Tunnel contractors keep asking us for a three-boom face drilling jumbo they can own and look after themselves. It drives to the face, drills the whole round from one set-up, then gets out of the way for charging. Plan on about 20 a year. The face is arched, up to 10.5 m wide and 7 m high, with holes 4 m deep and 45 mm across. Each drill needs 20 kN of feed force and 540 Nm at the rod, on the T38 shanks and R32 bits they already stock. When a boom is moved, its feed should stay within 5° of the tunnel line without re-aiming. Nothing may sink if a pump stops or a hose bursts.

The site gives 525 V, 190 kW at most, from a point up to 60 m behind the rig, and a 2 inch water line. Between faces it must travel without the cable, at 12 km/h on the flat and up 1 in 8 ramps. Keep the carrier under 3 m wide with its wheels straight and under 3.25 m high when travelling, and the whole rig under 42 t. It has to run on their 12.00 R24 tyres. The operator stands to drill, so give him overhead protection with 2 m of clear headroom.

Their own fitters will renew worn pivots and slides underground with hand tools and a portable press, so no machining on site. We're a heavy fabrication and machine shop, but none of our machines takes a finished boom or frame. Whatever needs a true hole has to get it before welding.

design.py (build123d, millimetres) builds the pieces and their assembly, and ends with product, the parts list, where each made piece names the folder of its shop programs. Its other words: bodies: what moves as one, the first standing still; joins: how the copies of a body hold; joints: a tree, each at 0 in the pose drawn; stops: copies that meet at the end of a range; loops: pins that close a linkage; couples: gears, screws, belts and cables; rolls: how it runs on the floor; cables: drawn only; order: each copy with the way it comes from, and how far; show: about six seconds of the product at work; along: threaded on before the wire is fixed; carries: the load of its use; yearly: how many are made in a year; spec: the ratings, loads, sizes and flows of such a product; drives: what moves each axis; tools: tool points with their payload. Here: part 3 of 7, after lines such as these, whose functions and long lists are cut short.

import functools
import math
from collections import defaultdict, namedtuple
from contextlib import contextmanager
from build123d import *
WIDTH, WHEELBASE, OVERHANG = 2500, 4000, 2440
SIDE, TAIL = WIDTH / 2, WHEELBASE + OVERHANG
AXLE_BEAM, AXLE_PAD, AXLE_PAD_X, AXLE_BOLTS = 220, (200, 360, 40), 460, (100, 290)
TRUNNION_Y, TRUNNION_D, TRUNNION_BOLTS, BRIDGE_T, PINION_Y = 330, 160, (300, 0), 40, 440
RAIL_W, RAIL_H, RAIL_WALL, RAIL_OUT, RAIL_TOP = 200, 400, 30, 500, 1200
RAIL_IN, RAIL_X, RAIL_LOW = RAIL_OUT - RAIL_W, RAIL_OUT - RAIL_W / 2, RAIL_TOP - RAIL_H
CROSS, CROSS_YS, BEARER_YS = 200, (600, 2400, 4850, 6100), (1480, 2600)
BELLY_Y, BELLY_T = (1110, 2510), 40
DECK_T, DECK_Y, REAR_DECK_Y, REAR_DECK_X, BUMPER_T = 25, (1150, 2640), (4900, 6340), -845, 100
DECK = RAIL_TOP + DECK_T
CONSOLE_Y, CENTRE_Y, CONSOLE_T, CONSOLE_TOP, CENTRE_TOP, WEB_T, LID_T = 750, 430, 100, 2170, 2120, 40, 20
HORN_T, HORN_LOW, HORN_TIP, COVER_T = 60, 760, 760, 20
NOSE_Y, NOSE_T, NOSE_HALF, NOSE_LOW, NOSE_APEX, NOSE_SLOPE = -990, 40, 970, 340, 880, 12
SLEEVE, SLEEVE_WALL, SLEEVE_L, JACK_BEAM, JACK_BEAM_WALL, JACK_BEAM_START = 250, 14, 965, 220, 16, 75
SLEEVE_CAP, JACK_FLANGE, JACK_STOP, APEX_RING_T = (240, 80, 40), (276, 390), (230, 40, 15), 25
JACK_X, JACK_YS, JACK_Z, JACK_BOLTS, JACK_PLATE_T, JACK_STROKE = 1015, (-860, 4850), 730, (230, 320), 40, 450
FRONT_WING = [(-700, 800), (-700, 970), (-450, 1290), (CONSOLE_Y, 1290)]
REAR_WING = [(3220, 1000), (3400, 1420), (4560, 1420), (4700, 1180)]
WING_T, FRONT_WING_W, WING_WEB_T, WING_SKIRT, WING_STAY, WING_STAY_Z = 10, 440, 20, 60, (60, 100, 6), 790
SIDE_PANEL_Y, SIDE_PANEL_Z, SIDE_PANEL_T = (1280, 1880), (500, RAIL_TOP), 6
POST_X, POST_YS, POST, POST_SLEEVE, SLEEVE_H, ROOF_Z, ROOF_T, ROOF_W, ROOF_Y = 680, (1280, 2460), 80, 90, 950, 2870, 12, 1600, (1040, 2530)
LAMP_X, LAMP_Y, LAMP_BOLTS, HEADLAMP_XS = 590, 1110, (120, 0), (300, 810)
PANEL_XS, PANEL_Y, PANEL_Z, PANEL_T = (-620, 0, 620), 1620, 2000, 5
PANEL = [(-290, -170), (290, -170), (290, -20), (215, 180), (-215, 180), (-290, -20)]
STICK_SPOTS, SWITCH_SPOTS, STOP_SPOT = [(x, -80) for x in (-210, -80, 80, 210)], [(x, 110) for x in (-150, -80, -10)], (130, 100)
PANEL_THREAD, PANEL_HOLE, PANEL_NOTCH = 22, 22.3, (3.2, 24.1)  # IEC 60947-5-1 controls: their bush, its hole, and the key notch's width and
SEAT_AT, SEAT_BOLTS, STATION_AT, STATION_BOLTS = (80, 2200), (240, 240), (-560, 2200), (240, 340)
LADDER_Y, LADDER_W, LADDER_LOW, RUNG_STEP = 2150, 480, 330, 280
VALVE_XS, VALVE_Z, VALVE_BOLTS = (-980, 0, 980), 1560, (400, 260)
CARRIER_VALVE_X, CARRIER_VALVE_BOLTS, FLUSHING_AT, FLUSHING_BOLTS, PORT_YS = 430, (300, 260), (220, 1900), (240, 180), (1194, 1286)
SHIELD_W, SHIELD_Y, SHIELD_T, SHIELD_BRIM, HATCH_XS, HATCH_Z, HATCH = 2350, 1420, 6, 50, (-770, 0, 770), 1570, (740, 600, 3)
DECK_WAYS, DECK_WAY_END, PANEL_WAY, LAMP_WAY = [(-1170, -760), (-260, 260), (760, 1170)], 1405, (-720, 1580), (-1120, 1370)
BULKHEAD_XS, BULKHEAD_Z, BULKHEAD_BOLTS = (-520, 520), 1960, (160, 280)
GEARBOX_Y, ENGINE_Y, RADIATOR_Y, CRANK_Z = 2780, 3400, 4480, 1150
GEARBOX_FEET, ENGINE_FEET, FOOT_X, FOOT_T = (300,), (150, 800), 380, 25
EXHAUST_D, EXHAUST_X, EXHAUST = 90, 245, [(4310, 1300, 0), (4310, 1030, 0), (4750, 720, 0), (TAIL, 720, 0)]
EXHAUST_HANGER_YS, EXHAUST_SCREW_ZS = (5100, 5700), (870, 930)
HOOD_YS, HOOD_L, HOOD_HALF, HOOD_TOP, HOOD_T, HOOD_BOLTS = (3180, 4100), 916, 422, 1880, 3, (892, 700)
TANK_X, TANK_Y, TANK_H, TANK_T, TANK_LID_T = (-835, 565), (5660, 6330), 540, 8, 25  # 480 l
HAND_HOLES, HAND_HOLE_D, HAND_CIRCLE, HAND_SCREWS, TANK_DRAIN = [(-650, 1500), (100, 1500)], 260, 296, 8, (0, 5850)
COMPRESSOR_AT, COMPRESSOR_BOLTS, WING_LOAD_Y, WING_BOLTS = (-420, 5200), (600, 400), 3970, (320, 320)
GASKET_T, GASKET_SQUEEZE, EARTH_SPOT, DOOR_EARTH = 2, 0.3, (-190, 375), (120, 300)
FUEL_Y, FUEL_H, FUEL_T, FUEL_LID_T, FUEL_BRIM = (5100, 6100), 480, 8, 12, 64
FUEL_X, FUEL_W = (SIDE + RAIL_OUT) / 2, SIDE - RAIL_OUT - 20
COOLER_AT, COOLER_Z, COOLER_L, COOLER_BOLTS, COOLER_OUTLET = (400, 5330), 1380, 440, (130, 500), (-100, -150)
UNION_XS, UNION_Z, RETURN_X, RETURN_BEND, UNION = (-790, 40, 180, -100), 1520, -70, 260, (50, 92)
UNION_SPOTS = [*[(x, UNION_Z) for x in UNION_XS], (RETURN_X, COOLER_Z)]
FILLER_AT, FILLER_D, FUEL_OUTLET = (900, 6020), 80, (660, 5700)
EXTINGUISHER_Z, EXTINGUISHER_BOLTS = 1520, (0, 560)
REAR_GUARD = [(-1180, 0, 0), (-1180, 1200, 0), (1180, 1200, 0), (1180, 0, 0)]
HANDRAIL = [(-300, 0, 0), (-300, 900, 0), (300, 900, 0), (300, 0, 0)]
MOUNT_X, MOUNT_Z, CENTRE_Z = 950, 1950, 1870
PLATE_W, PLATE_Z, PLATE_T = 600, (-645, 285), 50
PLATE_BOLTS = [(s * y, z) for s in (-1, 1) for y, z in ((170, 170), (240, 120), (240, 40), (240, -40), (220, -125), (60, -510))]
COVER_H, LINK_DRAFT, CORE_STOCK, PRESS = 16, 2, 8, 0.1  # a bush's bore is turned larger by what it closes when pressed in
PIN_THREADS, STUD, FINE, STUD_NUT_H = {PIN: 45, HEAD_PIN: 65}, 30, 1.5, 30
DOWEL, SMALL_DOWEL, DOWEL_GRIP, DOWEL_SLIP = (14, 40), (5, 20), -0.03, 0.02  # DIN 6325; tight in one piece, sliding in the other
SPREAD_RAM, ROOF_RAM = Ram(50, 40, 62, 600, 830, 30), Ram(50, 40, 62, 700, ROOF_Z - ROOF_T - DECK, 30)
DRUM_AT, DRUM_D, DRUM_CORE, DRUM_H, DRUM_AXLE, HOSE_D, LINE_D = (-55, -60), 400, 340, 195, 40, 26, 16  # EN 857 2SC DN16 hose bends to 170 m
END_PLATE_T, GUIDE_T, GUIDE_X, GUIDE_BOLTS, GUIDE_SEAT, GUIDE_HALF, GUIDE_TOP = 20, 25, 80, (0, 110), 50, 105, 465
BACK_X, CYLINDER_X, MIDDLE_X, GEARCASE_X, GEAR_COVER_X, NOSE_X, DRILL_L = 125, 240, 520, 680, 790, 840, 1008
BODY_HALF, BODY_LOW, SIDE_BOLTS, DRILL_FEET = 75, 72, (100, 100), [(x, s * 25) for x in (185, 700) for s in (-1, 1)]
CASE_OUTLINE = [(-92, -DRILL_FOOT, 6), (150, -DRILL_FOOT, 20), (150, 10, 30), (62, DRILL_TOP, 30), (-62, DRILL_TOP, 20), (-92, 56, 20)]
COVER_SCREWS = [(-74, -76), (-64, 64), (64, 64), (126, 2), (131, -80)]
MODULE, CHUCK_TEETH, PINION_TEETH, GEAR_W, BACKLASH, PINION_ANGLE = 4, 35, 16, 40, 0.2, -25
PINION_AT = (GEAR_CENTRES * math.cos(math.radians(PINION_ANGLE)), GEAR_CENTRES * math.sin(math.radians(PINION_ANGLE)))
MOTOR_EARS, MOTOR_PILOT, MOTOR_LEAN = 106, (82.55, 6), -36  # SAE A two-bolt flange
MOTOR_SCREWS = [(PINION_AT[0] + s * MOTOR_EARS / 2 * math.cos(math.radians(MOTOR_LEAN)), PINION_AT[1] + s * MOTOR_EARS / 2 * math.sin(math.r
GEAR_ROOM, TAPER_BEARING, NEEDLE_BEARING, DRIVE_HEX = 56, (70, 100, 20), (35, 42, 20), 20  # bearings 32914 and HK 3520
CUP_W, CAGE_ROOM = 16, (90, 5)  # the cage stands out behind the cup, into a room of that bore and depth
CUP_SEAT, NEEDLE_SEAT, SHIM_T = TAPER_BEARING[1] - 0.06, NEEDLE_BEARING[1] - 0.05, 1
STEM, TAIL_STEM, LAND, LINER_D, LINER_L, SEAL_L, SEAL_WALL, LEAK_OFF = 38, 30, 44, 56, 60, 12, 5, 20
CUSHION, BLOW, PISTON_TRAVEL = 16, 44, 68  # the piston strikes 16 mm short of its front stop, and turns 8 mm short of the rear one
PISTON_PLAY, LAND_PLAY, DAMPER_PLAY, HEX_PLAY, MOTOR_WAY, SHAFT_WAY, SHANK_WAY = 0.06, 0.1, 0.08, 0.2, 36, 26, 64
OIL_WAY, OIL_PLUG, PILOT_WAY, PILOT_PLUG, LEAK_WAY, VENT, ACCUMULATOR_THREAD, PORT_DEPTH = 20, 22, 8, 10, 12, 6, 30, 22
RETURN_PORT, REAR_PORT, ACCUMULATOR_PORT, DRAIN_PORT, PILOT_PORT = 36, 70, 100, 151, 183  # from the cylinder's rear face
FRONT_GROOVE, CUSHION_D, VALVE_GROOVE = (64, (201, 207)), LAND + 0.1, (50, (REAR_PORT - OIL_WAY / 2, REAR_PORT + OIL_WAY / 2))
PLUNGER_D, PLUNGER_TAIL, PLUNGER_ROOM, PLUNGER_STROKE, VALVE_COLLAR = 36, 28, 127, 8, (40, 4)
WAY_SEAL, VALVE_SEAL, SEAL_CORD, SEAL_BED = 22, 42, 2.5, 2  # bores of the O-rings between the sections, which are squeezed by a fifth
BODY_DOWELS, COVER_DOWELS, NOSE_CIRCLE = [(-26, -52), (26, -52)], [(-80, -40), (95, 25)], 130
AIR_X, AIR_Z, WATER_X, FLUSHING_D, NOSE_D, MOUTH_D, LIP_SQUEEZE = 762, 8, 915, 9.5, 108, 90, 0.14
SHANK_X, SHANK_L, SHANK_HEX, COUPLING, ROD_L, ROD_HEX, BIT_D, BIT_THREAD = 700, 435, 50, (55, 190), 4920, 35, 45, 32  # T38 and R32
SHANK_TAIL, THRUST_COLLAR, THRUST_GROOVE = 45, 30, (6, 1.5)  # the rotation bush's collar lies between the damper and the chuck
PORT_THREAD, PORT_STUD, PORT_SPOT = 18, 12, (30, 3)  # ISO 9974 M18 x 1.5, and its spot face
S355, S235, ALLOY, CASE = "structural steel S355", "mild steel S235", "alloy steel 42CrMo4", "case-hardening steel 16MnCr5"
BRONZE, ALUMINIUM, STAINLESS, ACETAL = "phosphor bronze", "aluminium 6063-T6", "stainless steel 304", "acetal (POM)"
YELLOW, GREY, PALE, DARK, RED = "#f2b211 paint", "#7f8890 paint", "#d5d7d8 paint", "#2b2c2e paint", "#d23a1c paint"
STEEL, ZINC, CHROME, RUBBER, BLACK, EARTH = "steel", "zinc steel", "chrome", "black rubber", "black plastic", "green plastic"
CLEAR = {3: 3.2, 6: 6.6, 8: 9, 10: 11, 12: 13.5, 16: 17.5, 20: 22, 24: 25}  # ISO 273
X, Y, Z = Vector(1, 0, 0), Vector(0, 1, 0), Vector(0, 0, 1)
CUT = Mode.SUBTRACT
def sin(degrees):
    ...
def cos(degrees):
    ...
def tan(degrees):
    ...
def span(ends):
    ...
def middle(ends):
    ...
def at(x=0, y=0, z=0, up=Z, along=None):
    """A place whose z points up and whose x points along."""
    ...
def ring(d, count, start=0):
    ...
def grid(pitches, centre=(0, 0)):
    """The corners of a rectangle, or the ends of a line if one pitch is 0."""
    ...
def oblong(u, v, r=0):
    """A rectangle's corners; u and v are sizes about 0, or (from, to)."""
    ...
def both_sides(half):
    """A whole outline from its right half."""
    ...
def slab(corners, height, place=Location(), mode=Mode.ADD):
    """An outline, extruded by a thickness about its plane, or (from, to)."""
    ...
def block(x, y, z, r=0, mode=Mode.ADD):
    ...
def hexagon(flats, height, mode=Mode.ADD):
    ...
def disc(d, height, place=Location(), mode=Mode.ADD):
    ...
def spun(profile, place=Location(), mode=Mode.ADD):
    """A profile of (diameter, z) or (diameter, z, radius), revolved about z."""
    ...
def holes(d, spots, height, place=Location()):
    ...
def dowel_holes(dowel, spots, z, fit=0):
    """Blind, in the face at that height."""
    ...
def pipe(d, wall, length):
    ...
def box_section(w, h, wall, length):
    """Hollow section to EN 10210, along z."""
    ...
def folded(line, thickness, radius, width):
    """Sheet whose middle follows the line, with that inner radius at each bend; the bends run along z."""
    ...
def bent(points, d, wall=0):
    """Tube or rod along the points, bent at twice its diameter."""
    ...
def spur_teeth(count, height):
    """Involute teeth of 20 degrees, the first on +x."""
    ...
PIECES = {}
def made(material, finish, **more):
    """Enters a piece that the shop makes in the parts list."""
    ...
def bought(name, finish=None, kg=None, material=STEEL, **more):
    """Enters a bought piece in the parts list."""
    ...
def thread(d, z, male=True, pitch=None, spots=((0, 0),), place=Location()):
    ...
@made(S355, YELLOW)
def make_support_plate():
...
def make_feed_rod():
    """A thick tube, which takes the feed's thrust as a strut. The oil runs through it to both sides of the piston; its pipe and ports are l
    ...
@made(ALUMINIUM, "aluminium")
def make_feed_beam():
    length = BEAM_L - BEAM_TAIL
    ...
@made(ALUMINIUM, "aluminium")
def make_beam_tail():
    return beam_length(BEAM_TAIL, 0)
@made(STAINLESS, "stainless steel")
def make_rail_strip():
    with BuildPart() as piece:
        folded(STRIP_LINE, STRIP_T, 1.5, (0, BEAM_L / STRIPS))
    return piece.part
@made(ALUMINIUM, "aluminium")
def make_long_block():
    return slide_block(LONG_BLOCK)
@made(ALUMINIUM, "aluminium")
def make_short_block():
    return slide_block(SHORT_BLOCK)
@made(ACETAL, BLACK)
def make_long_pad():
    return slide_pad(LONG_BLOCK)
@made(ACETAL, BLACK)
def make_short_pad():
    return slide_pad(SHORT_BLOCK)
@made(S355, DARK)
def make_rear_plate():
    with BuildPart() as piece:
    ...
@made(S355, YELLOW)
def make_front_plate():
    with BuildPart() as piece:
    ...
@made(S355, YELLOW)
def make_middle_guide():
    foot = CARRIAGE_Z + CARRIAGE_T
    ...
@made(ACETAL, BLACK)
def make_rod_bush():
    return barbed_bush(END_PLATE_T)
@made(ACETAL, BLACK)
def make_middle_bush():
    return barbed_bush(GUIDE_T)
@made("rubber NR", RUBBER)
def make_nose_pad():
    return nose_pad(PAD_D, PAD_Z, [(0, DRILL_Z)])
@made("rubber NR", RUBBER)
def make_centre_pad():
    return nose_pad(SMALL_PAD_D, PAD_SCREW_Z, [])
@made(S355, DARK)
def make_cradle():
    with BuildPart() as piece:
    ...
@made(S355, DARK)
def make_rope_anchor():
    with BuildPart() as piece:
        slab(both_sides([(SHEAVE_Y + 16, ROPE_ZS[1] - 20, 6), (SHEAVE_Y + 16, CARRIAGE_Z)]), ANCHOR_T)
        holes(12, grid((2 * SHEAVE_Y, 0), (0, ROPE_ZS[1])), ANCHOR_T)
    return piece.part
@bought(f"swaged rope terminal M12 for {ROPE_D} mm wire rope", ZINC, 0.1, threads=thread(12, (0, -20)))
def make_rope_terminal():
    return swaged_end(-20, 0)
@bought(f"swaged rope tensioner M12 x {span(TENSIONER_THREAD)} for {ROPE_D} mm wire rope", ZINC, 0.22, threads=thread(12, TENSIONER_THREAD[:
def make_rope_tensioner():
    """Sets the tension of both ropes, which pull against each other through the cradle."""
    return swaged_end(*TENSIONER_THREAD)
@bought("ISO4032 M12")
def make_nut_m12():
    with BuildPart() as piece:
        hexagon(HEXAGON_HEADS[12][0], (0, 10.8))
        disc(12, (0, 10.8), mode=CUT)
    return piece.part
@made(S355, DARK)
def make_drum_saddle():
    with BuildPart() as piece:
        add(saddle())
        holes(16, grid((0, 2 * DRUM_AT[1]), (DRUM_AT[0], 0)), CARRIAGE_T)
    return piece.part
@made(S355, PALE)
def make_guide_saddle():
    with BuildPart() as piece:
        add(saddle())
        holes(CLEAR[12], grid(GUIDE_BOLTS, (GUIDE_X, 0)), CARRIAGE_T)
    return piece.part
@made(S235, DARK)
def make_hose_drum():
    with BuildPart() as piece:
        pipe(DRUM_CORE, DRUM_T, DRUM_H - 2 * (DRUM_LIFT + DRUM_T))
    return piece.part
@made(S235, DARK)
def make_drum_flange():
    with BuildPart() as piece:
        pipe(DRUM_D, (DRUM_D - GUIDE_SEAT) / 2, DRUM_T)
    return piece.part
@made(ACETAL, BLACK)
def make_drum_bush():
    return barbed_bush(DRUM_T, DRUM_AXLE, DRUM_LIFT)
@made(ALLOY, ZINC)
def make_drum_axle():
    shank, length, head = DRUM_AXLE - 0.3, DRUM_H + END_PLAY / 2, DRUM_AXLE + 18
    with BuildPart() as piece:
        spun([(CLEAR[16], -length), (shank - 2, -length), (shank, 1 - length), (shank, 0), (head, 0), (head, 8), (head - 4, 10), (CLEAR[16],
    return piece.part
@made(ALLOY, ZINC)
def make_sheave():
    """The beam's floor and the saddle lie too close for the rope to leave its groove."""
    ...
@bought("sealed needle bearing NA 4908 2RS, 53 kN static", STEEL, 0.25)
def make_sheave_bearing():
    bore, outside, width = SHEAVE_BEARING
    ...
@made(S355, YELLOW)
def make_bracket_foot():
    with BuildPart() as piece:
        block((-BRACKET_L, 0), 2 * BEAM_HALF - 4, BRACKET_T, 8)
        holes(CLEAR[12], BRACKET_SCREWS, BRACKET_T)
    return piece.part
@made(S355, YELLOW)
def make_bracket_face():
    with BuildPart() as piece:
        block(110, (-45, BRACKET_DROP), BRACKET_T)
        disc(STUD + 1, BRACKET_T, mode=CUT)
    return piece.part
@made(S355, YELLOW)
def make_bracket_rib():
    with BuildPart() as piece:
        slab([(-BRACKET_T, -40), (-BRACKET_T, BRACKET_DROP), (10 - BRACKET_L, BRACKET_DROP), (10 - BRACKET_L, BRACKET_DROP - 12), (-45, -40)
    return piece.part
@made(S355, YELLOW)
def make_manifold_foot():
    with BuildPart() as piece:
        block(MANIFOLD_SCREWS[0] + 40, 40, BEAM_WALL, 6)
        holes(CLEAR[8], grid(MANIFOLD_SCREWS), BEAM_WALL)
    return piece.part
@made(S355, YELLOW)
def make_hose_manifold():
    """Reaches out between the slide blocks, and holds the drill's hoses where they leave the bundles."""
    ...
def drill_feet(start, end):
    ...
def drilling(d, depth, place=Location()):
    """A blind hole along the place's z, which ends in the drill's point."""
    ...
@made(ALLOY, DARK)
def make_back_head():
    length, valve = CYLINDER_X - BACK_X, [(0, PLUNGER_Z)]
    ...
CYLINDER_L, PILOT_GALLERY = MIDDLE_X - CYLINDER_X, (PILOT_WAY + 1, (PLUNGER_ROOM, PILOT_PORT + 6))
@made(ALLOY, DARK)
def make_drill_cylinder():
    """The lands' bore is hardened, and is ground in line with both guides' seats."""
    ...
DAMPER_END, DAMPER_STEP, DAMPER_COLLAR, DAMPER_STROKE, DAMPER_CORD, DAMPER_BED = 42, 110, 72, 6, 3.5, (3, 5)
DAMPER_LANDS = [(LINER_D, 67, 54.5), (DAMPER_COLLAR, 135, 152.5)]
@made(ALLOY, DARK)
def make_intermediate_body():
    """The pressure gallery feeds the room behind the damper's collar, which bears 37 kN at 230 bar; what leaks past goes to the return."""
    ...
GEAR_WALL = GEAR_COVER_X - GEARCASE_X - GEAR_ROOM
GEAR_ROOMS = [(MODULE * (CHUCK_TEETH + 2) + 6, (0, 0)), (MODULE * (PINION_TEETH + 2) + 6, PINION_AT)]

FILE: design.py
@made(ALLOY, DARK)
def make_gear_housing():
    length = GEAR_COVER_X - GEARCASE_X
    with BuildPart() as piece:
        slab(CASE_OUTLINE, (0, length))
        for d, spot in GEAR_ROOMS:
            holes(d, [spot], (GEAR_WALL, length))
        for seat, width, through, spot in ((CUP_SEAT, TAPER_BEARING[2], SHANK_WAY, (0, 0)), (NEEDLE_SEAT, NEEDLE_BEARING[2], SHAFT_WAY, PINION_AT)):
            holes(seat, [spot], (GEAR_WALL - width, GEAR_WALL))
            holes(through, [spot], (0, GEAR_WALL))
        disc(CAGE_ROOM[0], (GEAR_WALL - TAPER_BEARING[2] - CAGE_ROOM[1], GEAR_WALL), mode=CUT)
        holes(16, grid(SIDE_BOLTS), (0, 40))
        holes(10, COVER_SCREWS, (length - 26, length))
        drill_feet(GEARCASE_X, GEAR_COVER_X)
        disc(PORT_THREAD, (0, -CASE_OUTLINE[0][0]), at(0, AIR_Z, AIR_X - GEARCASE_X, up=-X), CUT)
        dowel_holes(SMALL_DOWEL, BODY_DOWELS, 0)
        dowel_holes(SMALL_DOWEL, COVER_DOWELS, length)
    return piece.part


STOP_RING = (STEM + 1, 76, 12)


@made(ALLOY, DARK)
def make_gear_cover():
    length = NOSE_X - GEAR_COVER_X
    with BuildPart() as piece:
        slab(CASE_OUTLINE, (0, length))
        for seat, width, spot in ((CUP_SEAT, TAPER_BEARING[2] + SHIM_T, (0, 0)), (NEEDLE_SEAT, NEEDLE_BEARING[2], PINION_AT)):
            holes(seat, [spot], (0, width))
        disc(CAGE_ROOM[0], (0, TAPER_BEARING[2] + SHIM_T + CAGE_ROOM[1]), mode=CUT)
        disc(SHANK_WAY, (0, length), mode=CUT)
        disc(STOP_RING[1], (length - STOP_RING[2], length), mode=CUT)
        holes(CLEAR[10], COVER_SCREWS, (0, length))
        holes(10, ring(NOSE_CIRCLE, 4), (length - 22, length))
        dowel_holes(SMALL_DOWEL, COVER_DOWELS, 0, DOWEL_SLIP)
        dowel_holes(SMALL_DOWEL, ring(NOSE_CIRCLE, 2, 135), length)
    return piece.part


FLUSHING_X, MOUTH_X = DRILL_L - 2 * LINER_L, DRILL_L - LINER_L
NOSE_PORTS = {"water": (WATER_X, PORT_SPOT[1] - NOSE_D / 2), "air": (MOUTH_X + LEAK_OFF, PORT_SPOT[1] - MOUTH_D / 2)}  # the middles of their spot faces


@made(ALLOY, DARK)
def make_front_head():
    """Oiled air enters the shank's guide ahead of the water seals and blows out at the mouth; a failed rear seal shows at the weep hole."""
    length, flange, seat, air = DRILL_L - NOSE_X, 20, FLUSHING_X - NOSE_X, MOUTH_X + LEAK_OFF - NOSE_X
    with BuildPart() as piece:
        spun([(STEM + 2, 0), (150, 0), (150, flange), (NOSE_D, flange), (NOSE_D, 92), (MOUTH_D, air - 16), (MOUTH_D, air + 16), (80, length),
              (LINER_D + 1, length), (LINER_D, length - 0.5), (LINER_D, seat), (STEM + 2, seat)])
        holes(CLEAR[10], ring(NOSE_CIRCLE, 4), (0, flange))
        dowel_holes(SMALL_DOWEL, ring(NOSE_CIRCLE, 2, 135), 0, DOWEL_SLIP)
        for x, y in NOSE_PORTS.values():
            disc(PORT_THREAD, (0, NOSE_D / 2), at(0, 0, x - NOSE_X, up=-X), CUT)
            disc(PORT_SPOT[0], (-y, NOSE_D / 2), at(0, 0, x - NOSE_X, up=-X), CUT)
        disc(VENT, (0, NOSE_D / 2), at(0, 0, seat - 8, up=-Y), CUT)
    return piece.part


@made(STAINLESS, "stainless steel")
def make_flushing_head():
    """The water stands in it between two seals, and enters the turning shank from there."""
    seat, outside = STEM + 2 * SEAL_WALL, LINER_D + PRESS / 2
    with BuildPart() as piece:
        spun([(seat + 1, 0), (outside - 1, 0), (outside, 2), (outside, LINER_L), (seat - 2, LINER_L), (seat - 2, SEAL_L), (seat, SEAL_L), (seat, 0.5)])
        disc(LINE_D, (0, LINER_D), at(0, 0, WATER_X - FLUSHING_X, up=-X), CUT)
    return piece.part


def stem_guide(stem, waist, waist_end):
    """The seal sits at z = 0. Oil that leaks along the stem leaves before it by the cross hole and the waist, so that it sees only the return's pressure."""
    bore, outside, seat, relief = stem + PRESS, LINER_D + PRESS, stem + 2 * SEAL_WALL, stem + 4
    with BuildPart() as piece:
        spun([(seat + 1, 0), (outside, 0), (outside, LEAK_OFF - 4), (waist, LEAK_OFF - 4), (waist, waist_end), (outside, waist_end), (outside, LINER_L - 2), (outside - 1, LINER_L),
              (bore + 1, LINER_L), (bore, LINER_L - 0.5), (bore, LEAK_OFF + 6), (relief, LEAK_OFF + 4), (relief, SEAL_L), (seat, SEAL_L), (seat, 0.5)])
        disc(VENT, 2 * LINER_D, at(0, 0, LEAK_OFF, up=Y), CUT)
    return piece.part


@made(BRONZE, "bronze")
def make_piston_guide():
    return stem_guide(STEM, waist=50, waist_end=LEAK_OFF + 4)


@made(BRONZE, "bronze")
def make_rear_guide():
    """Its waist also leads the spent oil from the plunger to the return gallery."""
    return stem_guide(TAIL_STEM, waist=LAND, waist_end=RETURN_PORT + OIL_WAY / 2)


PISTON_X, PISTON_LANDS = CYLINDER_X - 1, ((138, 156), (202, CYLINDER_L - LINER_L + 1))


@made(CASE, STEEL)
def make_impact_piston():
    """It runs in the two guides, and its lands stay clear of the bore; a step keeps the rear port open at the end of the stroke."""
    tail, stem, land, length = TAIL_STEM - PISTON_PLAY, STEM - PISTON_PLAY, LAND - LAND_PLAY, SHANK_X - PISTON_X
    rear, front = PISTON_LANDS
    steps = [(tail, CYLINDER_X + LINER_L + PISTON_TRAVEL - PISTON_X), (36, rear[0]), (land, rear[1]), (40, front[0]), (land, front[1]), (stem, length - 1)]
    with BuildPart() as piece:
        shoulders = [corner for (d, z), (following, _) in zip(steps, steps[1:]) for corner in ((d, z), (following, z))]
        spun([(0, 0), (tail - 2, 0), (tail, 1), *shoulders, steps[-1], (stem - 2, length), (0, length)])
    return piece.part


PLUNGER_LAND = tuple(z + PLUNGER_STROKE / 2 for z in VALVE_GROOVE[1])
PLUNGER_GROOVE, PLUNGER_HOLE = (PLUNGER_LAND[1], PLUNGER_LAND[1] + OIL_WAY), 16


def plunger_blank():
    """At its place in the cylinder, thrown forward."""
    tail, land, (rear, front) = PLUNGER_TAIL - PISTON_PLAY, PLUNGER_D - PISTON_PLAY, PLUNGER_GROOVE
    start, end = PLUNGER_STROKE - SEAL_BED + 0.2, PLUNGER_ROOM - 0.3
    with BuildPart() as piece:
        spun([(0, start), (tail - 1, start), (tail, start + 0.5), (tail, PLUNGER_LAND[0]), (land, PLUNGER_LAND[0]), (land, rear), (PLUNGER_TAIL, rear), (PLUNGER_TAIL, front),
              (land, front), (land, end - 2.5), (land - 1, end - 2), (10, end - 2), (10, end), (0, end)])
    return piece.part

@made(ALLOY, STEEL)
def make_valve_plunger():
    """Oil comes through its hollow tail to the groove, and always presses it forward."""
    with BuildPart() as piece:
        add(plunger_blank())
        drilling(OIL_WAY, PLUNGER_GROOVE[1])
        disc(PLUNGER_HOLE, 2 * PLUNGER_D, at(0, 0, middle(PLUNGER_GROOVE), up=Y), CUT)
    return piece.part


@made(BRONZE, "bronze")
def make_valve_guide():
    (collar, depth), outside, length = VALVE_COLLAR, PLUNGER_D - 0.03, RETURN_PORT - OIL_WAY / 2 - 2
    with BuildPart() as piece:
        spun([(PLUNGER_TAIL, 0), (collar - 0.3, 0), (collar - 0.3, depth - 0.2), (outside, depth - 0.2), (outside, length - 1), (outside - 1, length), (PLUNGER_TAIL, length)])
    return piece.part


@made(ALLOY, STEEL)
def make_damper_piston():
    """At its place in the intermediate body. Each way out of its room has a land, a drained groove and an O-ring; the feed force presses the rotation bush on to its nose."""
    nose, bore, front, tip = SHANK_WAY - 1, STEM + 0.6, GEARCASE_X - MIDDLE_X, SHANK_X - CUSHION - MIDDLE_X
    profile = [(bore, DAMPER_END), (LINER_D - 2, DAMPER_END)]
    for (d, port, seal), ends in zip(DAMPER_LANDS, ((DAMPER_END + 1, DAMPER_STEP), (DAMPER_STEP, front))):
        land, root = d - DAMPER_PLAY, d - 2 * DAMPER_BED[0]
        grooves = sorted([(port - 3, port + 3 + DAMPER_STROKE), (seal - DAMPER_BED[1] / 2, seal + DAMPER_BED[1] / 2)])
        profile += [(land, ends[0]), *[corner for a, b in grooves for corner in ((land, a), (root, a), (root, b), (land, b))], (land, ends[1])]
    with BuildPart() as piece:
        spun([*profile, (nose, front), (nose, tip), (bore, tip)])
    return piece.part


def rotation_bush_blank():
    with BuildPart() as piece:
        pipe(SHANK_WAY - 1, (SHANK_WAY - 1 - STOP_RING[0]) / 2, SHANK_TAIL)
    return piece.part


@made(BRONZE, "bronze")
def make_rotation_bush():
    """Turns with the chuck, so that the shank's shoulder, 970 mm2, bears on it without sliding. Its collar runs on the damper's nose with 11 MPa, and the oiled air passes through the grooves."""
    width, depth = THRUST_GROOVE
    with BuildPart() as piece:
        disc(SHANK_WAY, (0, THRUST_COLLAR))
        hexagon(SHANK_HEX, (0, SHANK_TAIL))
        add(rotation_bush_blank(), mode=Mode.INTERSECT)
        block(SHANK_WAY, width, (0, depth), mode=CUT)
    return piece.part


@made(ALLOY, STEEL)
def make_stop_ring():
    bore, outside, width = STOP_RING
    with BuildPart() as piece:
        spun([(bore, 0), (outside - 1.2, 0), (outside - 0.2, 0.5), (outside - 0.2, width), (bore, width)])
    return piece.part


GEAR_FACE = ((GEAR_ROOM - GEAR_W) / 2, (GEAR_ROOM + GEAR_W) / 2)


def gear_hub(bearing, shoulder, play):
    """Journals each side of the gear room, whose floor is z = 0."""
    journal, reach = bearing[0] - play, bearing[2] - 0.5
    gap = 0.3 if play > 0 else 0
    return [(0, -reach), (journal - 2, -reach), (journal, 1 - reach), (journal, gap), (shoulder, gap), (shoulder, GEAR_ROOM - gap), (journal, GEAR_ROOM - gap),
            (journal, GEAR_ROOM + reach - 1), (journal - 2, GEAR_ROOM + reach), (0, GEAR_ROOM + reach)]


CHUCK_HUB, PINION_HUB = gear_hub(TAPER_BEARING, 80, -0.02), gear_hub(NEEDLE_BEARING, 46, 0.04)


@made(CASE, STEEL)
def make_chuck_gear():
    with BuildPart() as piece:
        spun(CHUCK_HUB)
        spur_teeth(CHUCK_TEETH, GEAR_FACE)
        hexagon(SHANK_HEX + HEX_PLAY, 4 * GEAR_ROOM, CUT)
    return piece.part


@made(CASE, STEEL)
def make_pinion():
    with BuildPart() as piece:
        spun(PINION_HUB)
        spur_teeth(PINION_TEETH, GEAR_FACE)
        hexagon(DRIVE_HEX + HEX_PLAY, 4 * GEAR_ROOM, CUT)
    return piece.part


DRIVE_SHAFT_X = (BACK_X + 10, GEAR_COVER_X + NEEDLE_BEARING[2] - 0.5)


@made(ALLOY, "blackened steel")
def make_drive_shaft():
    with BuildPart() as piece:
        hexagon(DRIVE_HEX, (0, span(DRIVE_SHAFT_X)))
    return piece.part


ORBITAL = "orbital hydraulic motor 100 cm3, 250 Nm, 660 rpm, SAE A flange"


@bought(ORBITAL, DARK, 4)
def make_rotation_motor():
    with BuildPart() as piece:
        spun([(0, -BACK_X), (74, -BACK_X), (82, 6 - BACK_X), (82, -70), (76, -66), (76, -14), (MOTOR_PILOT[0] - 0.05, -14), (MOTOR_PILOT[0] - 0.05, MOTOR_PILOT[1]), (0, MOTOR_PILOT[1])])
        slab(oblong(MOTOR_EARS + 24, 30, 14), (-14, 0), Rot(0, 0, MOTOR_LEAN))
        holes(CLEAR[10], MOTOR_SCREWS, (-14, 0), at(-PINION_AT[0], -PINION_AT[1]))
        spun([(0, -110), (60.2, -110), (60.2, -80), (34.1, -80), (34.1, 10), (0, 10)], mode=CUT)
    return piece.part


@bought(ORBITAL, STEEL, 1.3)
def make_rotation_rotor():
    with BuildPart() as piece:
        spun([(0, -110), (60, -110), (60, -80), (34, -80), (34, 45), (0, 45)])
        hexagon(DRIVE_HEX + HEX_PLAY, (DRIVE_SHAFT_X[0] - BACK_X, 45), CUT)
    return piece.part


@bought("tapered roller bearing 32914", STEEL, 0.17)
def make_bearing_cup():
    with BuildPart() as piece:
        spun([(88.6, 0), (TAPER_BEARING[1], 0), (TAPER_BEARING[1], CUP_W), (95.3, CUP_W)])
    return piece.part


@bought("tapered roller bearing 32914", STEEL, 0.32)
def make_bearing_cone():
    """With its rollers, and the cage that stands 2 behind it."""
    bore, _, width = TAPER_BEARING
    with BuildPart() as piece:
        spun([(bore, 0), (80, 0), (80, -2), (87, -2), (88.5, 0), (95.2, CUP_W), (84, width), (bore, width)])
    return piece.part


@bought("needle bearing HK 3520", STEEL, 0.05)
def make_needle_bearing():
    bore, outside, width = NEEDLE_BEARING
    with BuildPart() as piece:
        pipe(outside, (outside - bore) / 2, width)
    return piece.part


@bought("bearing shim pack 90 x 100, 0.5 to 1.5 thick, chosen for 0.05 of end play", STEEL, 0.011)
def make_bearing_shim():
    with BuildPart() as piece:
        pipe(TAPER_BEARING[1] - 0.2, (TAPER_BEARING[1] - 0.2 - CAGE_ROOM[0]) / 2, SHIM_T)
    return piece.part


def twin_seal(stem):
    """Its lips are drawn free."""
    lip, outside = stem - LIP_SQUEEZE * 2 * SEAL_WALL, stem + 2 * SEAL_WALL
    with BuildPart() as piece:
        spun([(lip, 0), (outside, 0), (outside, SEAL_L), (lip, SEAL_L), (lip, SEAL_L - 3), (stem + 3, SEAL_L / 2), (lip, 3)])
    return piece.part


@bought("twin cup seal 38 x 48 x 12", RUBBER, 0.01, "rubber NBR")
def make_cup_seal():
    return twin_seal(STEM)


@bought("twin cup seal 30 x 40 x 12", RUBBER, 0.008, "rubber NBR")
def make_rear_seal():
    return twin_seal(TAIL_STEM)


def o_ring(bore, cord=SEAL_CORD):
    with BuildPart() as piece:
        Torus((bore + cord) / 2, cord / 2)
    return piece.part


@bought(f"ORING {WAY_SEAL}x{SEAL_CORD}")
def make_gallery_seal():
    return o_ring(WAY_SEAL)


@bought(f"ORING {VALVE_SEAL}x{SEAL_CORD}")
def make_valve_seal():
    return o_ring(VALVE_SEAL)


@bought(f"ORING {LINER_D - 2 * DAMPER_BED[0]}x{DAMPER_CORD}")
def make_damper_seal():
    return o_ring(LINER_D - 2 * DAMPER_BED[0], DAMPER_CORD)


@bought(f"ORING {DAMPER_COLLAR - 2 * DAMPER_BED[0]}x{DAMPER_CORD}")
def make_collar_seal():
    return o_ring(DAMPER_COLLAR - 2 * DAMPER_BED[0], DAMPER_CORD)


@bought("diaphragm accumulator 0.16 l, 250 bar, M30 x 1.5", DARK, 2.5, threads=thread(ACCUMULATOR_THREAD, (0, -16), pitch=FINE))
def make_accumulator():
    with BuildPart() as piece:
        spun([(0, -16), (ACCUMULATOR_THREAD, -16), (ACCUMULATOR_THREAD, 0), (50, 0), (50, 8), (88, 14, 6), (88, 62, 22), (20, 66), (20, 74), (0, 74)])
    return piece.part


NIPPLE_L = 30


def nipple(d, tail, stud=16, flats=27):
    with BuildPart() as piece:
        disc(d, (-stud, 0))
        hexagon(flats, (0, 10))
        disc(tail, (10, NIPPLE_L))
        disc(tail - 4, (-stud, NIPPLE_L), mode=CUT)
    return piece.part


HOSE_NIPPLE = "hose nipple ISO 9974-2 M18 x 1.5, stainless, with captive NBR seal"


@bought(HOSE_NIPPLE, STEEL, 0.06, threads=thread(PORT_THREAD, (0, -PORT_STUD), pitch=FINE))
def make_hose_nipple():
    with BuildPart() as piece:
        add(nipple(PORT_THREAD, tail=16, stud=PORT_STUD, flats=24))
        spun(oblong((PORT_THREAD, PORT_THREAD + 4.4), (0, 1.2)), mode=CUT)
    return piece.part


@bought(HOSE_NIPPLE, RUBBER, 0.001, "rubber NBR")
def make_nipple_seal():
    """Drawn free; the port's face squeezes it by a fifth."""
    with BuildPart() as piece:
        spun(oblong((PORT_THREAD + 1.4, PORT_THREAD + 4.4), (-0.3, 1.2), 0.4))
    return piece.part


@bought("hose nipple M22 x 1.5 with sealing edge", ZINC, 0.09, threads=thread(OIL_PLUG, (0, -16), pitch=FINE))
def make_oil_nipple():
    return nipple(OIL_PLUG, tail=19)


@bought("screw plug M10 with sealing edge", ZINC, 0.012, threads=thread(PILOT_PLUG, (0, -9)))
def make_screw_plug():
    with BuildPart() as piece:
        disc(PILOT_PLUG, (-9, 0))
        hexagon(13, (0, 5))
    return piece.part


@bought("socket screw plug M22 x 1.5, set with sealant", ZINC, 0.035, threads=thread(OIL_PLUG, (0, -16), pitch=FINE))
def make_socket_plug():
    with BuildPart() as piece:
        disc(OIL_PLUG, (-16, 0))
        hexagon(10, (-7, 0), CUT)
    return piece.part


SIDE_BOLT_L = 560


@bought(f"side bolt M16 x {SIDE_BOLT_L}, 12.9", "blackened steel", 0.9, threads=thread(16, (50 - SIDE_BOLT_L, -SIDE_BOLT_L)))
def make_side_bolt():
    return socket_screw(16, SIDE_BOLT_L)


T38, R32 = 15.6, 12.7  # rope thread pitches
ROD_THREAD_L, BIT_THREAD_L, BIT_L = COUPLING[1] / 2, 70, 120


@bought("shank adapter T38 x 435", "blackened steel", 3.9, threads=thread(STEM, (SHANK_L - ROD_THREAD_L, SHANK_L), pitch=T38))
def make_shank():
    inlet = MOUTH_X - SHANK_X - 12
    with BuildPart() as piece:
        disc(STEM - 0.1, (0, SHANK_L))
        hexagon(SHANK_HEX, (SHANK_TAIL, NOSE_X - STOP_RING[2] - SHANK_X - 0.5))
        disc(12, 2 * STEM, at(0, 0, inlet, up=X), CUT)
        disc(FLUSHING_D, (inlet, SHANK_L), mode=CUT)
    return piece.part


@bought("coupling sleeve T38, 55 x 190", "blackened steel", 1.8, threads=thread(STEM, (0, COUPLING[1]), False, T38))
def make_coupling():
    d, length = COUPLING
    with BuildPart() as piece:
        spun([(STEM, 0), (d - 8, 0), (d, 10), (d, length - 10), (d - 8, length), (STEM, length)])
    return piece.part


@bought("drifter rod T38 - H35 - R32 x 4920", STEEL, 39, threads=thread(STEM, (0, ROD_THREAD_L), pitch=T38) + thread(BIT_THREAD, (ROD_L - BIT_THREAD_L, ROD_L), pitch=R32))
def make_drill_rod():
    with BuildPart() as piece:
        disc(STEM, (0, ROD_THREAD_L + 10))
        hexagon(ROD_HEX, (ROD_THREAD_L + 10, ROD_L - BIT_THREAD_L))
        disc(BIT_THREAD, (ROD_L - BIT_THREAD_L, ROD_L))
        disc(FLUSHING_D, (0, ROD_L), mode=CUT)
    return piece.part


@bought("button bit R32 x 45", STEEL, 0.8, threads=thread(BIT_THREAD, (0, BIT_THREAD_L), False, R32))
def make_drill_bit():
    with BuildPart() as piece:
        spun([(BIT_THREAD, 0), (40, 0), (40, BIT_L - 35), (BIT_D, BIT_L - 7), (BIT_D - 10, BIT_L), (0, BIT_L), (0, BIT_THREAD_L), (BIT_THREAD, BIT_THREAD_L)])
        with Locations(*[(u, v, BIT_L - 1) for u, v in ring(22, 5)]):
            Sphere(5)
        disc(FLUSHING_D, (0, BIT_L), mode=CUT)
    return piece.part


# ======== Carrier: frame, console and nose

RAIL_Y = (CENTRE_Y, TAIL - BUMPER_T)
CONSOLE_BACK = DECK_Y[0] - WEB_T
DRIVELINE_BOLTS = {
    "transmission": [(s * FOOT_X, GEARBOX_Y + y + v) for y in GEARBOX_FEET for s in (-1, 1) for v in (-50, 50)],
    "engine": [(s * FOOT_X, ENGINE_Y + y) for y in ENGINE_FEET for s in (-1, 1)],
    "radiator": [(s * FOOT_X, RADIATOR_Y) for s in (-1, 1)],
}
HOOD_SCREWS = [p for y in HOOD_YS for p in grid(HOOD_BOLTS, (0, y))]


def frame_rail(side):
    top = at(-side * RAIL_X, RAIL_H / 2, RAIL_Y[1], up=Y)
    with BuildPart() as piece:
        box_section(RAIL_W, RAIL_H, RAIL_WALL, span(RAIL_Y))
        holes(12, [p for spots in DRIVELINE_BOLTS.values() for p in spots if p[0] * side > 0], (-RAIL_WALL, 0), top)
        if side > 0:
            holes(12, [(y, z - RAIL_TOP) for y in EXHAUST_HANGER_YS for z in EXHAUST_SCREW_ZS], (0, RAIL_WALL), top * at(RAIL_IN, up=X))
        holes(8, [p for p in HOOD_SCREWS if p[0] * side > 0], (-22, 0), top)
    return piece.part


@made(S355, GREY)
def make_left_rail():
    return frame_rail(-1)


@made(S355, GREY)
def make_right_rail():
    return frame_rail(1)


@made(S355, GREY)
def make_cross_member():
    with BuildPart() as piece:
        box_section(CROSS, 300, 20, 2 * RAIL_IN)
    return piece.part


@made(S355, GREY)
def make_belly_plate():
    with BuildPart() as piece:
        block(2 * RAIL_X + 60, span(BELLY_Y), BELLY_T, 40)
    return piece.part


@made(S355, GREY)
def make_frame_horn():
    nose = NOSE_Y + NOSE_T
    with BuildPart() as piece:
        slab([(nose, NOSE_LOW + 30), (-700, NOSE_LOW + 30, 60), (-330, HORN_LOW, 120), (CONSOLE_BACK - 10, HORN_LOW), (CONSOLE_BACK - 10, RAIL_TOP),
              (CENTRE_Y, RAIL_TOP), (nose, HORN_TIP)], HORN_T)
    return piece.part


COVER_RUN = Vector(0, CENTRE_Y - NOSE_Y - NOSE_T, RAIL_TOP - HORN_TIP)


@made(S355, PALE)
def make_nose_cover():
    with BuildPart() as piece:
        block(2 * RAIL_OUT, round(COVER_RUN.length) - 40, COVER_T)
    return piece.part


@made(S355, GREY)
def make_axle_pad():
    with BuildPart() as piece:
        block(*AXLE_PAD)
        holes(24, grid(AXLE_BOLTS), AXLE_PAD[2])
    return piece.part


@made(S355, GREY)
def make_axle_bridge():
    with BuildPart() as piece:
        block(2 * RAIL_X + 60, 180, BRIDGE_T)
        holes(24, grid(TRUNNION_BOLTS), BRIDGE_T)
    return piece.part


BUNDLE_D, BUNDLE_ZS, HOSE_WAY = 76, (-95, 0, 95), (125, 290, 30)
SHIELD_SCREWS = {z: [(x, y) for x in (-950, -320, 320, 950)] for z, y in ((CONSOLE_TOP, DECK_Y[0] - SHIELD_BRIM + 20), (DECK, SHIELD_Y + SHIELD_BRIM - 15))}
WALL_UNITS = [*[(x, VALVE_Z, VALVE_BOLTS) for x in VALVE_XS], *[(side * CARRIER_VALVE_X, VALVE_Z, CARRIER_VALVE_BOLTS) for side in (-1, 1)],
              *[(side * FLUSHING_AT[0], FLUSHING_AT[1], FLUSHING_BOLTS) for side in (-1, 1)]]


@made(S355, GREY)
def make_console_face():
    with BuildPart() as piece:
        slab(both_sides([(SIDE, RAIL_TOP), (SIDE, CONSOLE_TOP - 70), (SIDE - 70, CONSOLE_TOP)]), CONSOLE_T)
        for side in (-1, 1):
            holes(24, PLATE_BOLTS, (CONSOLE_T / 2 - 52, CONSOLE_T / 2), at(side * MOUNT_X, MOUNT_Z))
        for x in BULKHEAD_XS:
            holes(12, grid(BULKHEAD_BOLTS, (x, BULKHEAD_Z)), (CONSOLE_T / 2 - 30, CONSOLE_T / 2))
            slab(oblong(*HOSE_WAY), CONSOLE_T, at(x, BULKHEAD_Z), CUT)
        holes(12, grid(EXTINGUISHER_BOLTS[::-1]), (0, 34), at(-SIDE, EXTINGUISHER_Z, up=X))
    return piece.part


@made(S355, GREY)
def make_console_back():
    with BuildPart() as piece:
        block(WIDTH - 60, (RAIL_TOP, CONSOLE_TOP - LID_T), WEB_T)
        for x, z, bolts in WALL_UNITS:
            holes(12, grid(bolts, (x, z)), WEB_T)
        for x in BULKHEAD_XS:
            slab(oblong(*HOSE_WAY), WEB_T, at(x, BULKHEAD_Z), CUT)
    return piece.part


@made(S355, GREY)
def make_console_web():
    with BuildPart() as piece:
        block(CONSOLE_BACK - CONSOLE_Y - CONSOLE_T, CONSOLE_TOP - LID_T - RAIL_TOP, WEB_T)
    return piece.part


@made(S355, GREY)
def make_console_lid():
    with BuildPart() as piece:
        block(WIDTH - 140, (CONSOLE_Y + CONSOLE_T, DECK_Y[0]), LID_T)
        holes(8, SHIELD_SCREWS[CONSOLE_TOP], LID_T)
    return piece.part


HATCH_SCREWS = grid((HATCH[0] - 30, HATCH[1] - 120))


@made(S235, GREY)
def make_hose_shield():
    """Stands between the operator and the valve blocks with their hoses; z runs across the carrier"""
    top, foot = CONSOLE_TOP + SHIELD_T / 2, DECK + SHIELD_T / 2
    wall = at(SHIELD_Y, up=-X, along=Z)

    def level(z):
        return at(0, z + SHIELD_T / 2, up=Y, along=Z)
    with BuildPart() as piece:
        folded([(DECK_Y[0] - SHIELD_BRIM, top), (SHIELD_Y, top), (SHIELD_Y, foot), (SHIELD_Y + SHIELD_BRIM, foot)], SHIELD_T, 8, SHIELD_W)
        for z, spots in SHIELD_SCREWS.items():
            holes(CLEAR[8], spots, SHIELD_T, level(z))
        for side in (-1, 1):
            slab(oblong(POST_SLEEVE + 10, POST_SLEEVE + 10, 8), SHIELD_T, level(CONSOLE_TOP) * Pos(side * POST_X, POST_YS[0]), CUT)
        holes(GLAND_HOLES[16], [LAMP_WAY], SHIELD_T, level(CONSOLE_TOP))
        for x in HATCH_XS:
            slab(oblong(HATCH[0] - 60, HATCH[1] - 60, 30), SHIELD_T, wall * Pos(x, HATCH_Z), CUT)
            holes(6, HATCH_SCREWS, SHIELD_T, wall * Pos(x, HATCH_Z))
    return piece.part


@made(S235, GREY)
def make_shield_hatch():
    with BuildPart() as piece:
        block(*HATCH, 20)
        holes(CLEAR[6], HATCH_SCREWS, HATCH[2])
    return piece.part


@made(S355, GREY)
def make_centre_face():
    with BuildPart() as piece:
        slab(both_sides([(RAIL_X + 30, RAIL_TOP), (RAIL_X + 30, RAIL_TOP + 60), (PLATE_W / 2, RAIL_TOP + 300), (PLATE_W / 2, CENTRE_TOP - 70), (PLATE_W / 2 - 70, CENTRE_TOP)]), CONSOLE_T)
        holes(24, PLATE_BOLTS, (CONSOLE_T / 2 - 52, CONSOLE_T / 2), at(0, CENTRE_Z))
    return piece.part


@made(S355, GREY)
def make_centre_web():
    with BuildPart() as piece:
        block(CONSOLE_Y - CENTRE_Y - CONSOLE_T, CENTRE_TOP - 70 - RAIL_TOP, WEB_T)
    return piece.part


@made(S355, YELLOW)
def make_hose_bulkhead():
    with BuildPart() as piece:
        block(BULKHEAD_BOLTS[0] + 50, BULKHEAD_BOLTS[1] + 60, LID_T, 25)
        holes(CLEAR[12], grid(BULKHEAD_BOLTS), LID_T)
        holes(BUNDLE_D + 4, [(0, z) for z in BUNDLE_ZS], LID_T)
    return piece.part


@made(S355, GREY)
def make_nose_plate():
    with BuildPart() as piece:
        slab(both_sides([(NOSE_HALF, NOSE_LOW), (NOSE_HALF, NOSE_APEX - NOSE_HALF * tan(NOSE_SLOPE)), (0, NOSE_APEX)]), NOSE_T)
    return piece.part


SLEEVE_AXIS = (NOSE_Y - SLEEVE / 2, NOSE_APEX - SLEEVE / 2 / cos(NOSE_SLOPE))
JACK_BEAM_END = (JACK_X - JACK_PLATE_T) / cos(NOSE_SLOPE)
SPREAD_SEAT = 70


@made(S355, GREY)
def make_jack_sleeve():
    """Mitred where the two sleeves meet; y is up."""
    with BuildPart() as piece:
        box_section(SLEEVE, SLEEVE, SLEEVE_WALL, (-SLEEVE, SLEEVE_L))
        split(bisect_by=Plane((0, 0, 0), z_dir=(0, sin(NOSE_SLOPE), cos(NOSE_SLOPE))))
        holes(12, [(0, -x) for x in HEADLAMP_XS], (SLEEVE / 2 - SLEEVE_WALL, SLEEVE / 2), at(up=Y))
    return piece.part


@made(S355, GREY)
def make_sleeve_floor():
    inside = SLEEVE - 2 * SLEEVE_WALL
    with BuildPart() as piece:
        block(inside, inside, STUD, 20)
        disc(STUD, STUD, mode=CUT)
    return piece.part

PIECES["Sleeve floor"]["threads"] = thread(STUD, (STUD / 2, -STUD / 2), False, FINE)


@made(S355, GREY)
def make_jack_beam():
    with BuildPart() as piece:
        box_section(JACK_BEAM, JACK_BEAM, JACK_BEAM_WALL, (JACK_BEAM_START, JACK_BEAM_END + JACK_BEAM))
        split(bisect_by=Plane((0, 0, JACK_BEAM_END), z_dir=(0, -sin(NOSE_SLOPE), -cos(NOSE_SLOPE))))
    return piece.part


@made(S355, GREY)
def make_beam_floor():
    inside = JACK_BEAM - 2 * JACK_BEAM_WALL
    with BuildPart() as piece:
        block(inside, inside, END_PLATE_T, 20)
        disc(STUD + 1, END_PLATE_T, mode=CUT)
    return piece.part


JACK_BEAM_Z = SLEEVE_AXIS[1] - JACK_BEAM_END * sin(NOSE_SLOPE)


@made(S355, GREY)
def make_front_jack_plate():
    front, rear, low, top = NOSE_Y - SLEEVE, JACK_YS[0] + 138, JACK_BEAM_Z - 135, JACK_Z + 250
    with BuildPart() as piece:
        slab([(front, low, 20), (rear, low, 20), (rear, top, 20), (rear - 280, top, 20), (front, JACK_BEAM_Z + 135, 20)], JACK_PLATE_T)
        holes(20, grid(JACK_BOLTS, (JACK_YS[0], JACK_Z)), JACK_PLATE_T)
        holes(110, [(SLEEVE_AXIS[0], JACK_BEAM_Z)], JACK_PLATE_T)
    return piece.part


@made(S355, GREY)
def make_rear_jack_plate():
    with BuildPart() as piece:
        block(280, (JACK_Z - 200, RAIL_TOP - 30), JACK_PLATE_T, 20)
        holes(20, grid(JACK_BOLTS, (0, JACK_Z)), JACK_PLATE_T)
    return piece.part


@made(S355, GREY)
def make_outrigger():
    with BuildPart() as piece:
        box_section(160, 300, 20, JACK_X - JACK_PLATE_T - RAIL_OUT)
    return piece.part


@made(S355, GREY)
def make_apex_ring():
    """Lies across the seam between the two sleeves."""
    with BuildPart() as piece:
        block(220, 110, APEX_RING_T, 50)
        block(150, 50, APEX_RING_T, 24, CUT)
    return piece.part


@made(S355, GREY)
def make_sleeve_cap():
    """Backs the sleeve's wall where the spread beam bears on it"""
    with BuildPart() as piece:
        block(*SLEEVE_CAP, 10)
    return piece.part


@made(S355, GREY)
def make_jack_stop():
    """The jack's flange thrusts against it, so that its bolts carry no shear"""
    with BuildPart() as piece:
        block(*JACK_STOP)
    return piece.part


@made(S355, GREY)
def make_deck_bearer():
    with BuildPart() as piece:
        box_section(100, CROSS, 10, SIDE - RAIL_OUT - 20)
    return piece.part


ROOF_RAM_SPOTS = grid((2 * POST_X, 0), (0, middle(POST_YS)))


@made(S355, GREY)
def make_deck():
    with BuildPart() as piece:
        block(WIDTH, DECK_Y, DECK_T)
        holes(12, grid(SEAT_BOLTS, SEAT_AT) + grid(STATION_BOLTS, STATION_AT), DECK_T)
        holes(STUD + 1, ROOF_RAM_SPOTS, DECK_T)
        for way in DECK_WAYS:
            block(way, (CONSOLE_Y, DECK_WAY_END), DECK_T, 15, CUT)
        slab(oblong(100, 220, 30), DECK_T, at(STATION_AT[0] - 20, STATION_AT[1]), CUT)
        holes(50, [PANEL_WAY], DECK_T)
        holes(8, SHIELD_SCREWS[DECK], DECK_T)
    return piece.part


FUEL_BOLTS = [spot for x in (-240, 0, 240) for spot in grid((0, span(FUEL_Y) + FUEL_BRIM + FUEL_T), (FUEL_X + x, middle(FUEL_Y)))]


@made(S355, GREY)
def make_rear_deck():
    with BuildPart() as piece:
        block((REAR_DECK_X, SIDE), REAR_DECK_Y, DECK_T)
        holes(12, grid(COMPRESSOR_BOLTS, COMPRESSOR_AT) + grid(COOLER_BOLTS, COOLER_AT), DECK_T)
        holes(16, FUEL_BOLTS, DECK_T)
        holes(FILLER_D + 40, [FILLER_AT], DECK_T)
        holes(60, [FUEL_OUTLET], DECK_T)
        holes(50, [TANK_DRAIN], DECK_T)
    return piece.part


@made(S355, GREY)
def make_bumper():
    with BuildPart() as piece:
        slab(both_sides([(SIDE - 250, 600), (SIDE, 780), (SIDE, DECK)]), BUMPER_T)
        slab(oblong(EXHAUST_D + 40, (0, EXHAUST[-1][1] + EXHAUST_D / 2 + 20), 50), BUMPER_T, at(EXHAUST_X), CUT)
    return piece.part


@made(S235, GREY)
def make_rear_guard():
    with BuildPart() as piece:
        bent(REAR_GUARD, 70, wall=6)
    return piece.part


@made(S235, GREY)
def make_front_wing():
    with BuildPart() as piece:
        folded(FRONT_WING, WING_T, 2 * WING_T, FRONT_WING_W)
    return piece.part


@made(S235, GREY)
def make_wing_skirt():
    """Hangs down from the front wing's outer edge, and stiffens it; it deepens toward the console."""
    line = [(min(y + 15, CONSOLE_Y), z - 22) for y, z in FRONT_WING]
    with BuildPart() as piece:
        folded(line, WING_SKIRT, 5, WING_T)
        slab([(0, line[-1][1]), (CONSOLE_Y, RAIL_TOP), line[-1]], WING_T)
    return piece.part


@made(S355, GREY)
def make_wing_stay():
    """Reaches out from the frame's horn, and carries the wing's front end"""
    with BuildPart() as piece:
        box_section(*WING_STAY, SIDE - WING_T - RAIL_OUT - HORN_T)
    return piece.part


@made(S235, GREY)
def make_side_panel():
    with BuildPart() as piece:
        block(SIDE_PANEL_Y, SIDE_PANEL_Z, SIDE_PANEL_T)
        for y, z in ((-175, 980), (175, 980), (0, 690)):
            slab(oblong(55, 170, 25), SIDE_PANEL_T, at(middle(SIDE_PANEL_Y) + y, z), CUT)
    return piece.part


REAR_WING_W = SIDE - RAIL_OUT - WING_WEB_T
WING_TOP = REAR_WING[1][1] + WING_T / 2


@made(S235, GREY)
def make_rear_wing():
    """Carries the water pump on one side and the batteries on the other."""
    with BuildPart() as piece:
        folded(REAR_WING, WING_T, 2 * WING_T, REAR_WING_W)
        holes(10, grid(WING_BOLTS), WING_T, at(WING_LOAD_Y, REAR_WING[1][1], up=Y))
    return piece.part


@made(S355, GREY)
def make_wing_web():
    with BuildPart() as piece:
        slab([(REAR_WING[0][0] - 30, RAIL_TOP - 200), (REAR_WING[3][0] + 30, RAIL_TOP - 200), (REAR_WING[3][0] + 30, RAIL_TOP - 20),
              (REAR_WING[2][0] + 10, WING_TOP + 15), (REAR_WING[1][0] - 15, WING_TOP + 15)], WING_WEB_T)
    return piece.part


@made(S235, GREY)
def make_ladder_stile():
    with BuildPart() as piece:
        block(80, 12, (0, RAIL_TOP - LADDER_LOW))
    return piece.part


@made(S235, GREY)
def make_ladder_rung():
    with BuildPart() as piece:
        box_section(60, 30, 4, LADDER_W)
    return piece.part


@made(S235, YELLOW)
def make_handrail():
    with BuildPart() as piece:
        bent(HANDRAIL, 40, wall=4)
    return piece.part


# ======== Carrier: roof, panels, hood, tanks, cabinet and reel

@made(S355, GREY)
def make_post_sleeve():
    with BuildPart() as piece:
        box_section(POST_SLEEVE, POST_SLEEVE, (POST_SLEEVE - POST) / 2 - 1, SLEEVE_H)
    return piece.part


@made(S355, PALE)
def make_roof_post():
    with BuildPart() as piece:
        box_section(POST, POST, 8, ROOF_RAM.closed - 5)
    return piece.part


@made(S235, GREY)
def make_roof():
    """A plate with its sides folded down; z runs forward from its middle."""
    half, level = (ROOF_W - ROOF_T) / 2, -ROOF_T / 2
    top = at(0, 0, middle(ROOF_Y), up=Y)
    with BuildPart() as piece:
        folded([(-half, -120), (-half, level), (half, level), (half, -120)], ROOF_T, 2 * ROOF_T, span(ROOF_Y))
        holes(STUD + 1, ROOF_RAM_SPOTS, (-ROOF_T, 0), top)
        holes(CLEAR[12], [p for s in (-1, 1) for p in grid(LAMP_BOLTS, (s * LAMP_X, LAMP_Y))], (-ROOF_T, 0), top)
    return piece.part


@made(S355, GREY)
def make_roof_beam():
    with BuildPart() as piece:
        box_section(50, 50, 5, 2 * POST_X - POST)
    return piece.part


PANEL_SPOTS = [*STICK_SPOTS, *SWITCH_SPOTS, STOP_SPOT]


def control_holes(spots, thickness):
    holes(PANEL_HOLE, spots, thickness)
    for spot in spots:
        slab(oblong(PANEL_NOTCH[0], (0, PANEL_NOTCH[1] - PANEL_HOLE / 2)), thickness, at(*spot), CUT)


@made(S235, PALE)
def make_panel_top():
    with BuildPart() as piece:
        slab([(u * 1.04, v * 1.06, 12) for u, v in PANEL], PANEL_T)
        control_holes(PANEL_SPOTS, PANEL_T)
    return piece.part


@made(S235, GREY)
def make_panel_skirt():
    with BuildPart() as piece:
        folded([*PANEL[1:], PANEL[0]], HOOD_T, 4, (-120, 0))
    return piece.part


@made(S235, GREY)
def make_panel_post():
    with BuildPart() as piece:
        box_section(POST, POST, 8, PANEL_Z - PANEL_T - DECK)
    return piece.part


HOOD_CHAMFER = 130


@made(S235, GREY)
def make_engine_hood():
    """One of two sections that stand on the rails; z runs forward."""
    foot, top, brim = RAIL_TOP + HOOD_T / 2, HOOD_TOP - HOOD_T / 2, HOOD_BOLTS[0] / 2 + 18
    with BuildPart() as piece:
        folded(both_sides([(brim, foot), (HOOD_HALF, foot), (HOOD_HALF, top - HOOD_CHAMFER), (HOOD_HALF - HOOD_CHAMFER, top)]), HOOD_T, 4, HOOD_L)
        holes(CLEAR[8], grid(HOOD_BOLTS), HOOD_T, at(0, foot, up=Y))
        for k in range(-3, 4):
            slab(oblong(200, 45, 15), WIDTH, at(0, top - HOOD_CHAMFER - 150, 110 * k, up=X), CUT)
    return piece.part


@made(S235, GREY)
def make_firewall():
    """Shuts the hood's mouth behind the driver."""
    half, top = HOOD_HALF + HOOD_T, HOOD_TOP + HOOD_T
    with BuildPart() as piece:
        slab(both_sides([(half, RAIL_TOP + 5, 4), (half, top - HOOD_CHAMFER, 4), (half - HOOD_CHAMFER, top, 4)]), HOOD_T)
    return piece.part


@made(S235, DARK)
def make_exhaust_pipe():
    """Goes down between engine and rail, and out at the tail."""
    with BuildPart() as piece:
        bent(EXHAUST, EXHAUST_D, wall=4)
    return piece.part


EXHAUST_HANGER_T = RAIL_IN - EXHAUST_X - EXHAUST_D / 2


@made(S235, DARK)
def make_exhaust_hanger():
    """Its slots let the pipe grow when it is hot."""
    with BuildPart() as piece:
        block(80, (EXHAUST[-1][1] - 30, EXHAUST_SCREW_ZS[1] + 25), EXHAUST_HANGER_T, 10)
        for z in EXHAUST_SCREW_ZS:
            slab(oblong(24, CLEAR[12], 6), EXHAUST_HANGER_T, at(0, z), CUT)
    return piece.part


@made(S235, GREY)
def make_tank_shell():
    half = (span(TANK_Y) - TANK_T) / 2
    with BuildPart() as piece:
        folded([(-half, TANK_H), (-half, TANK_T / 2), (half, TANK_T / 2), (half, TANK_H)], TANK_T, 2 * TANK_T, span(TANK_X) - 2 * TANK_T)
        holes(UNION[0] + 0.4, [(z - DECK, x - middle(TANK_X)) for x, z in UNION_SPOTS], TANK_T, at(-half, up=X))
        for x, z in HAND_HOLES:
            wall = at(half, z - DECK, x - middle(TANK_X), up=X)
            disc(HAND_HOLE_D, TANK_T, wall, CUT)
            holes(8, ring(HAND_CIRCLE, HAND_SCREWS), TANK_T, wall)
        disc(OIL_PLUG, (0, TANK_T), at(TANK_DRAIN[1] - middle(TANK_Y), 0, TANK_DRAIN[0] - middle(TANK_X), up=Y), CUT)
    return piece.part


def hand_hole_disc(thickness):
    disc(HAND_CIRCLE + 34, thickness)
    holes(CLEAR[8], ring(HAND_CIRCLE, HAND_SCREWS), thickness)


@made(S235, GREY)
def make_tank_cover():
    """Shuts a hole through which the pumps' hoses are coupled and the tank is cleaned."""
    with BuildPart() as piece:
        hand_hole_disc(TANK_T)
    return piece.part


@made("rubber NBR", RUBBER)
def make_cover_gasket():
    with BuildPart() as piece:
        hand_hole_disc(GASKET_T)
        disc(HAND_HOLE_D, GASKET_T, mode=CUT)
    return piece.part
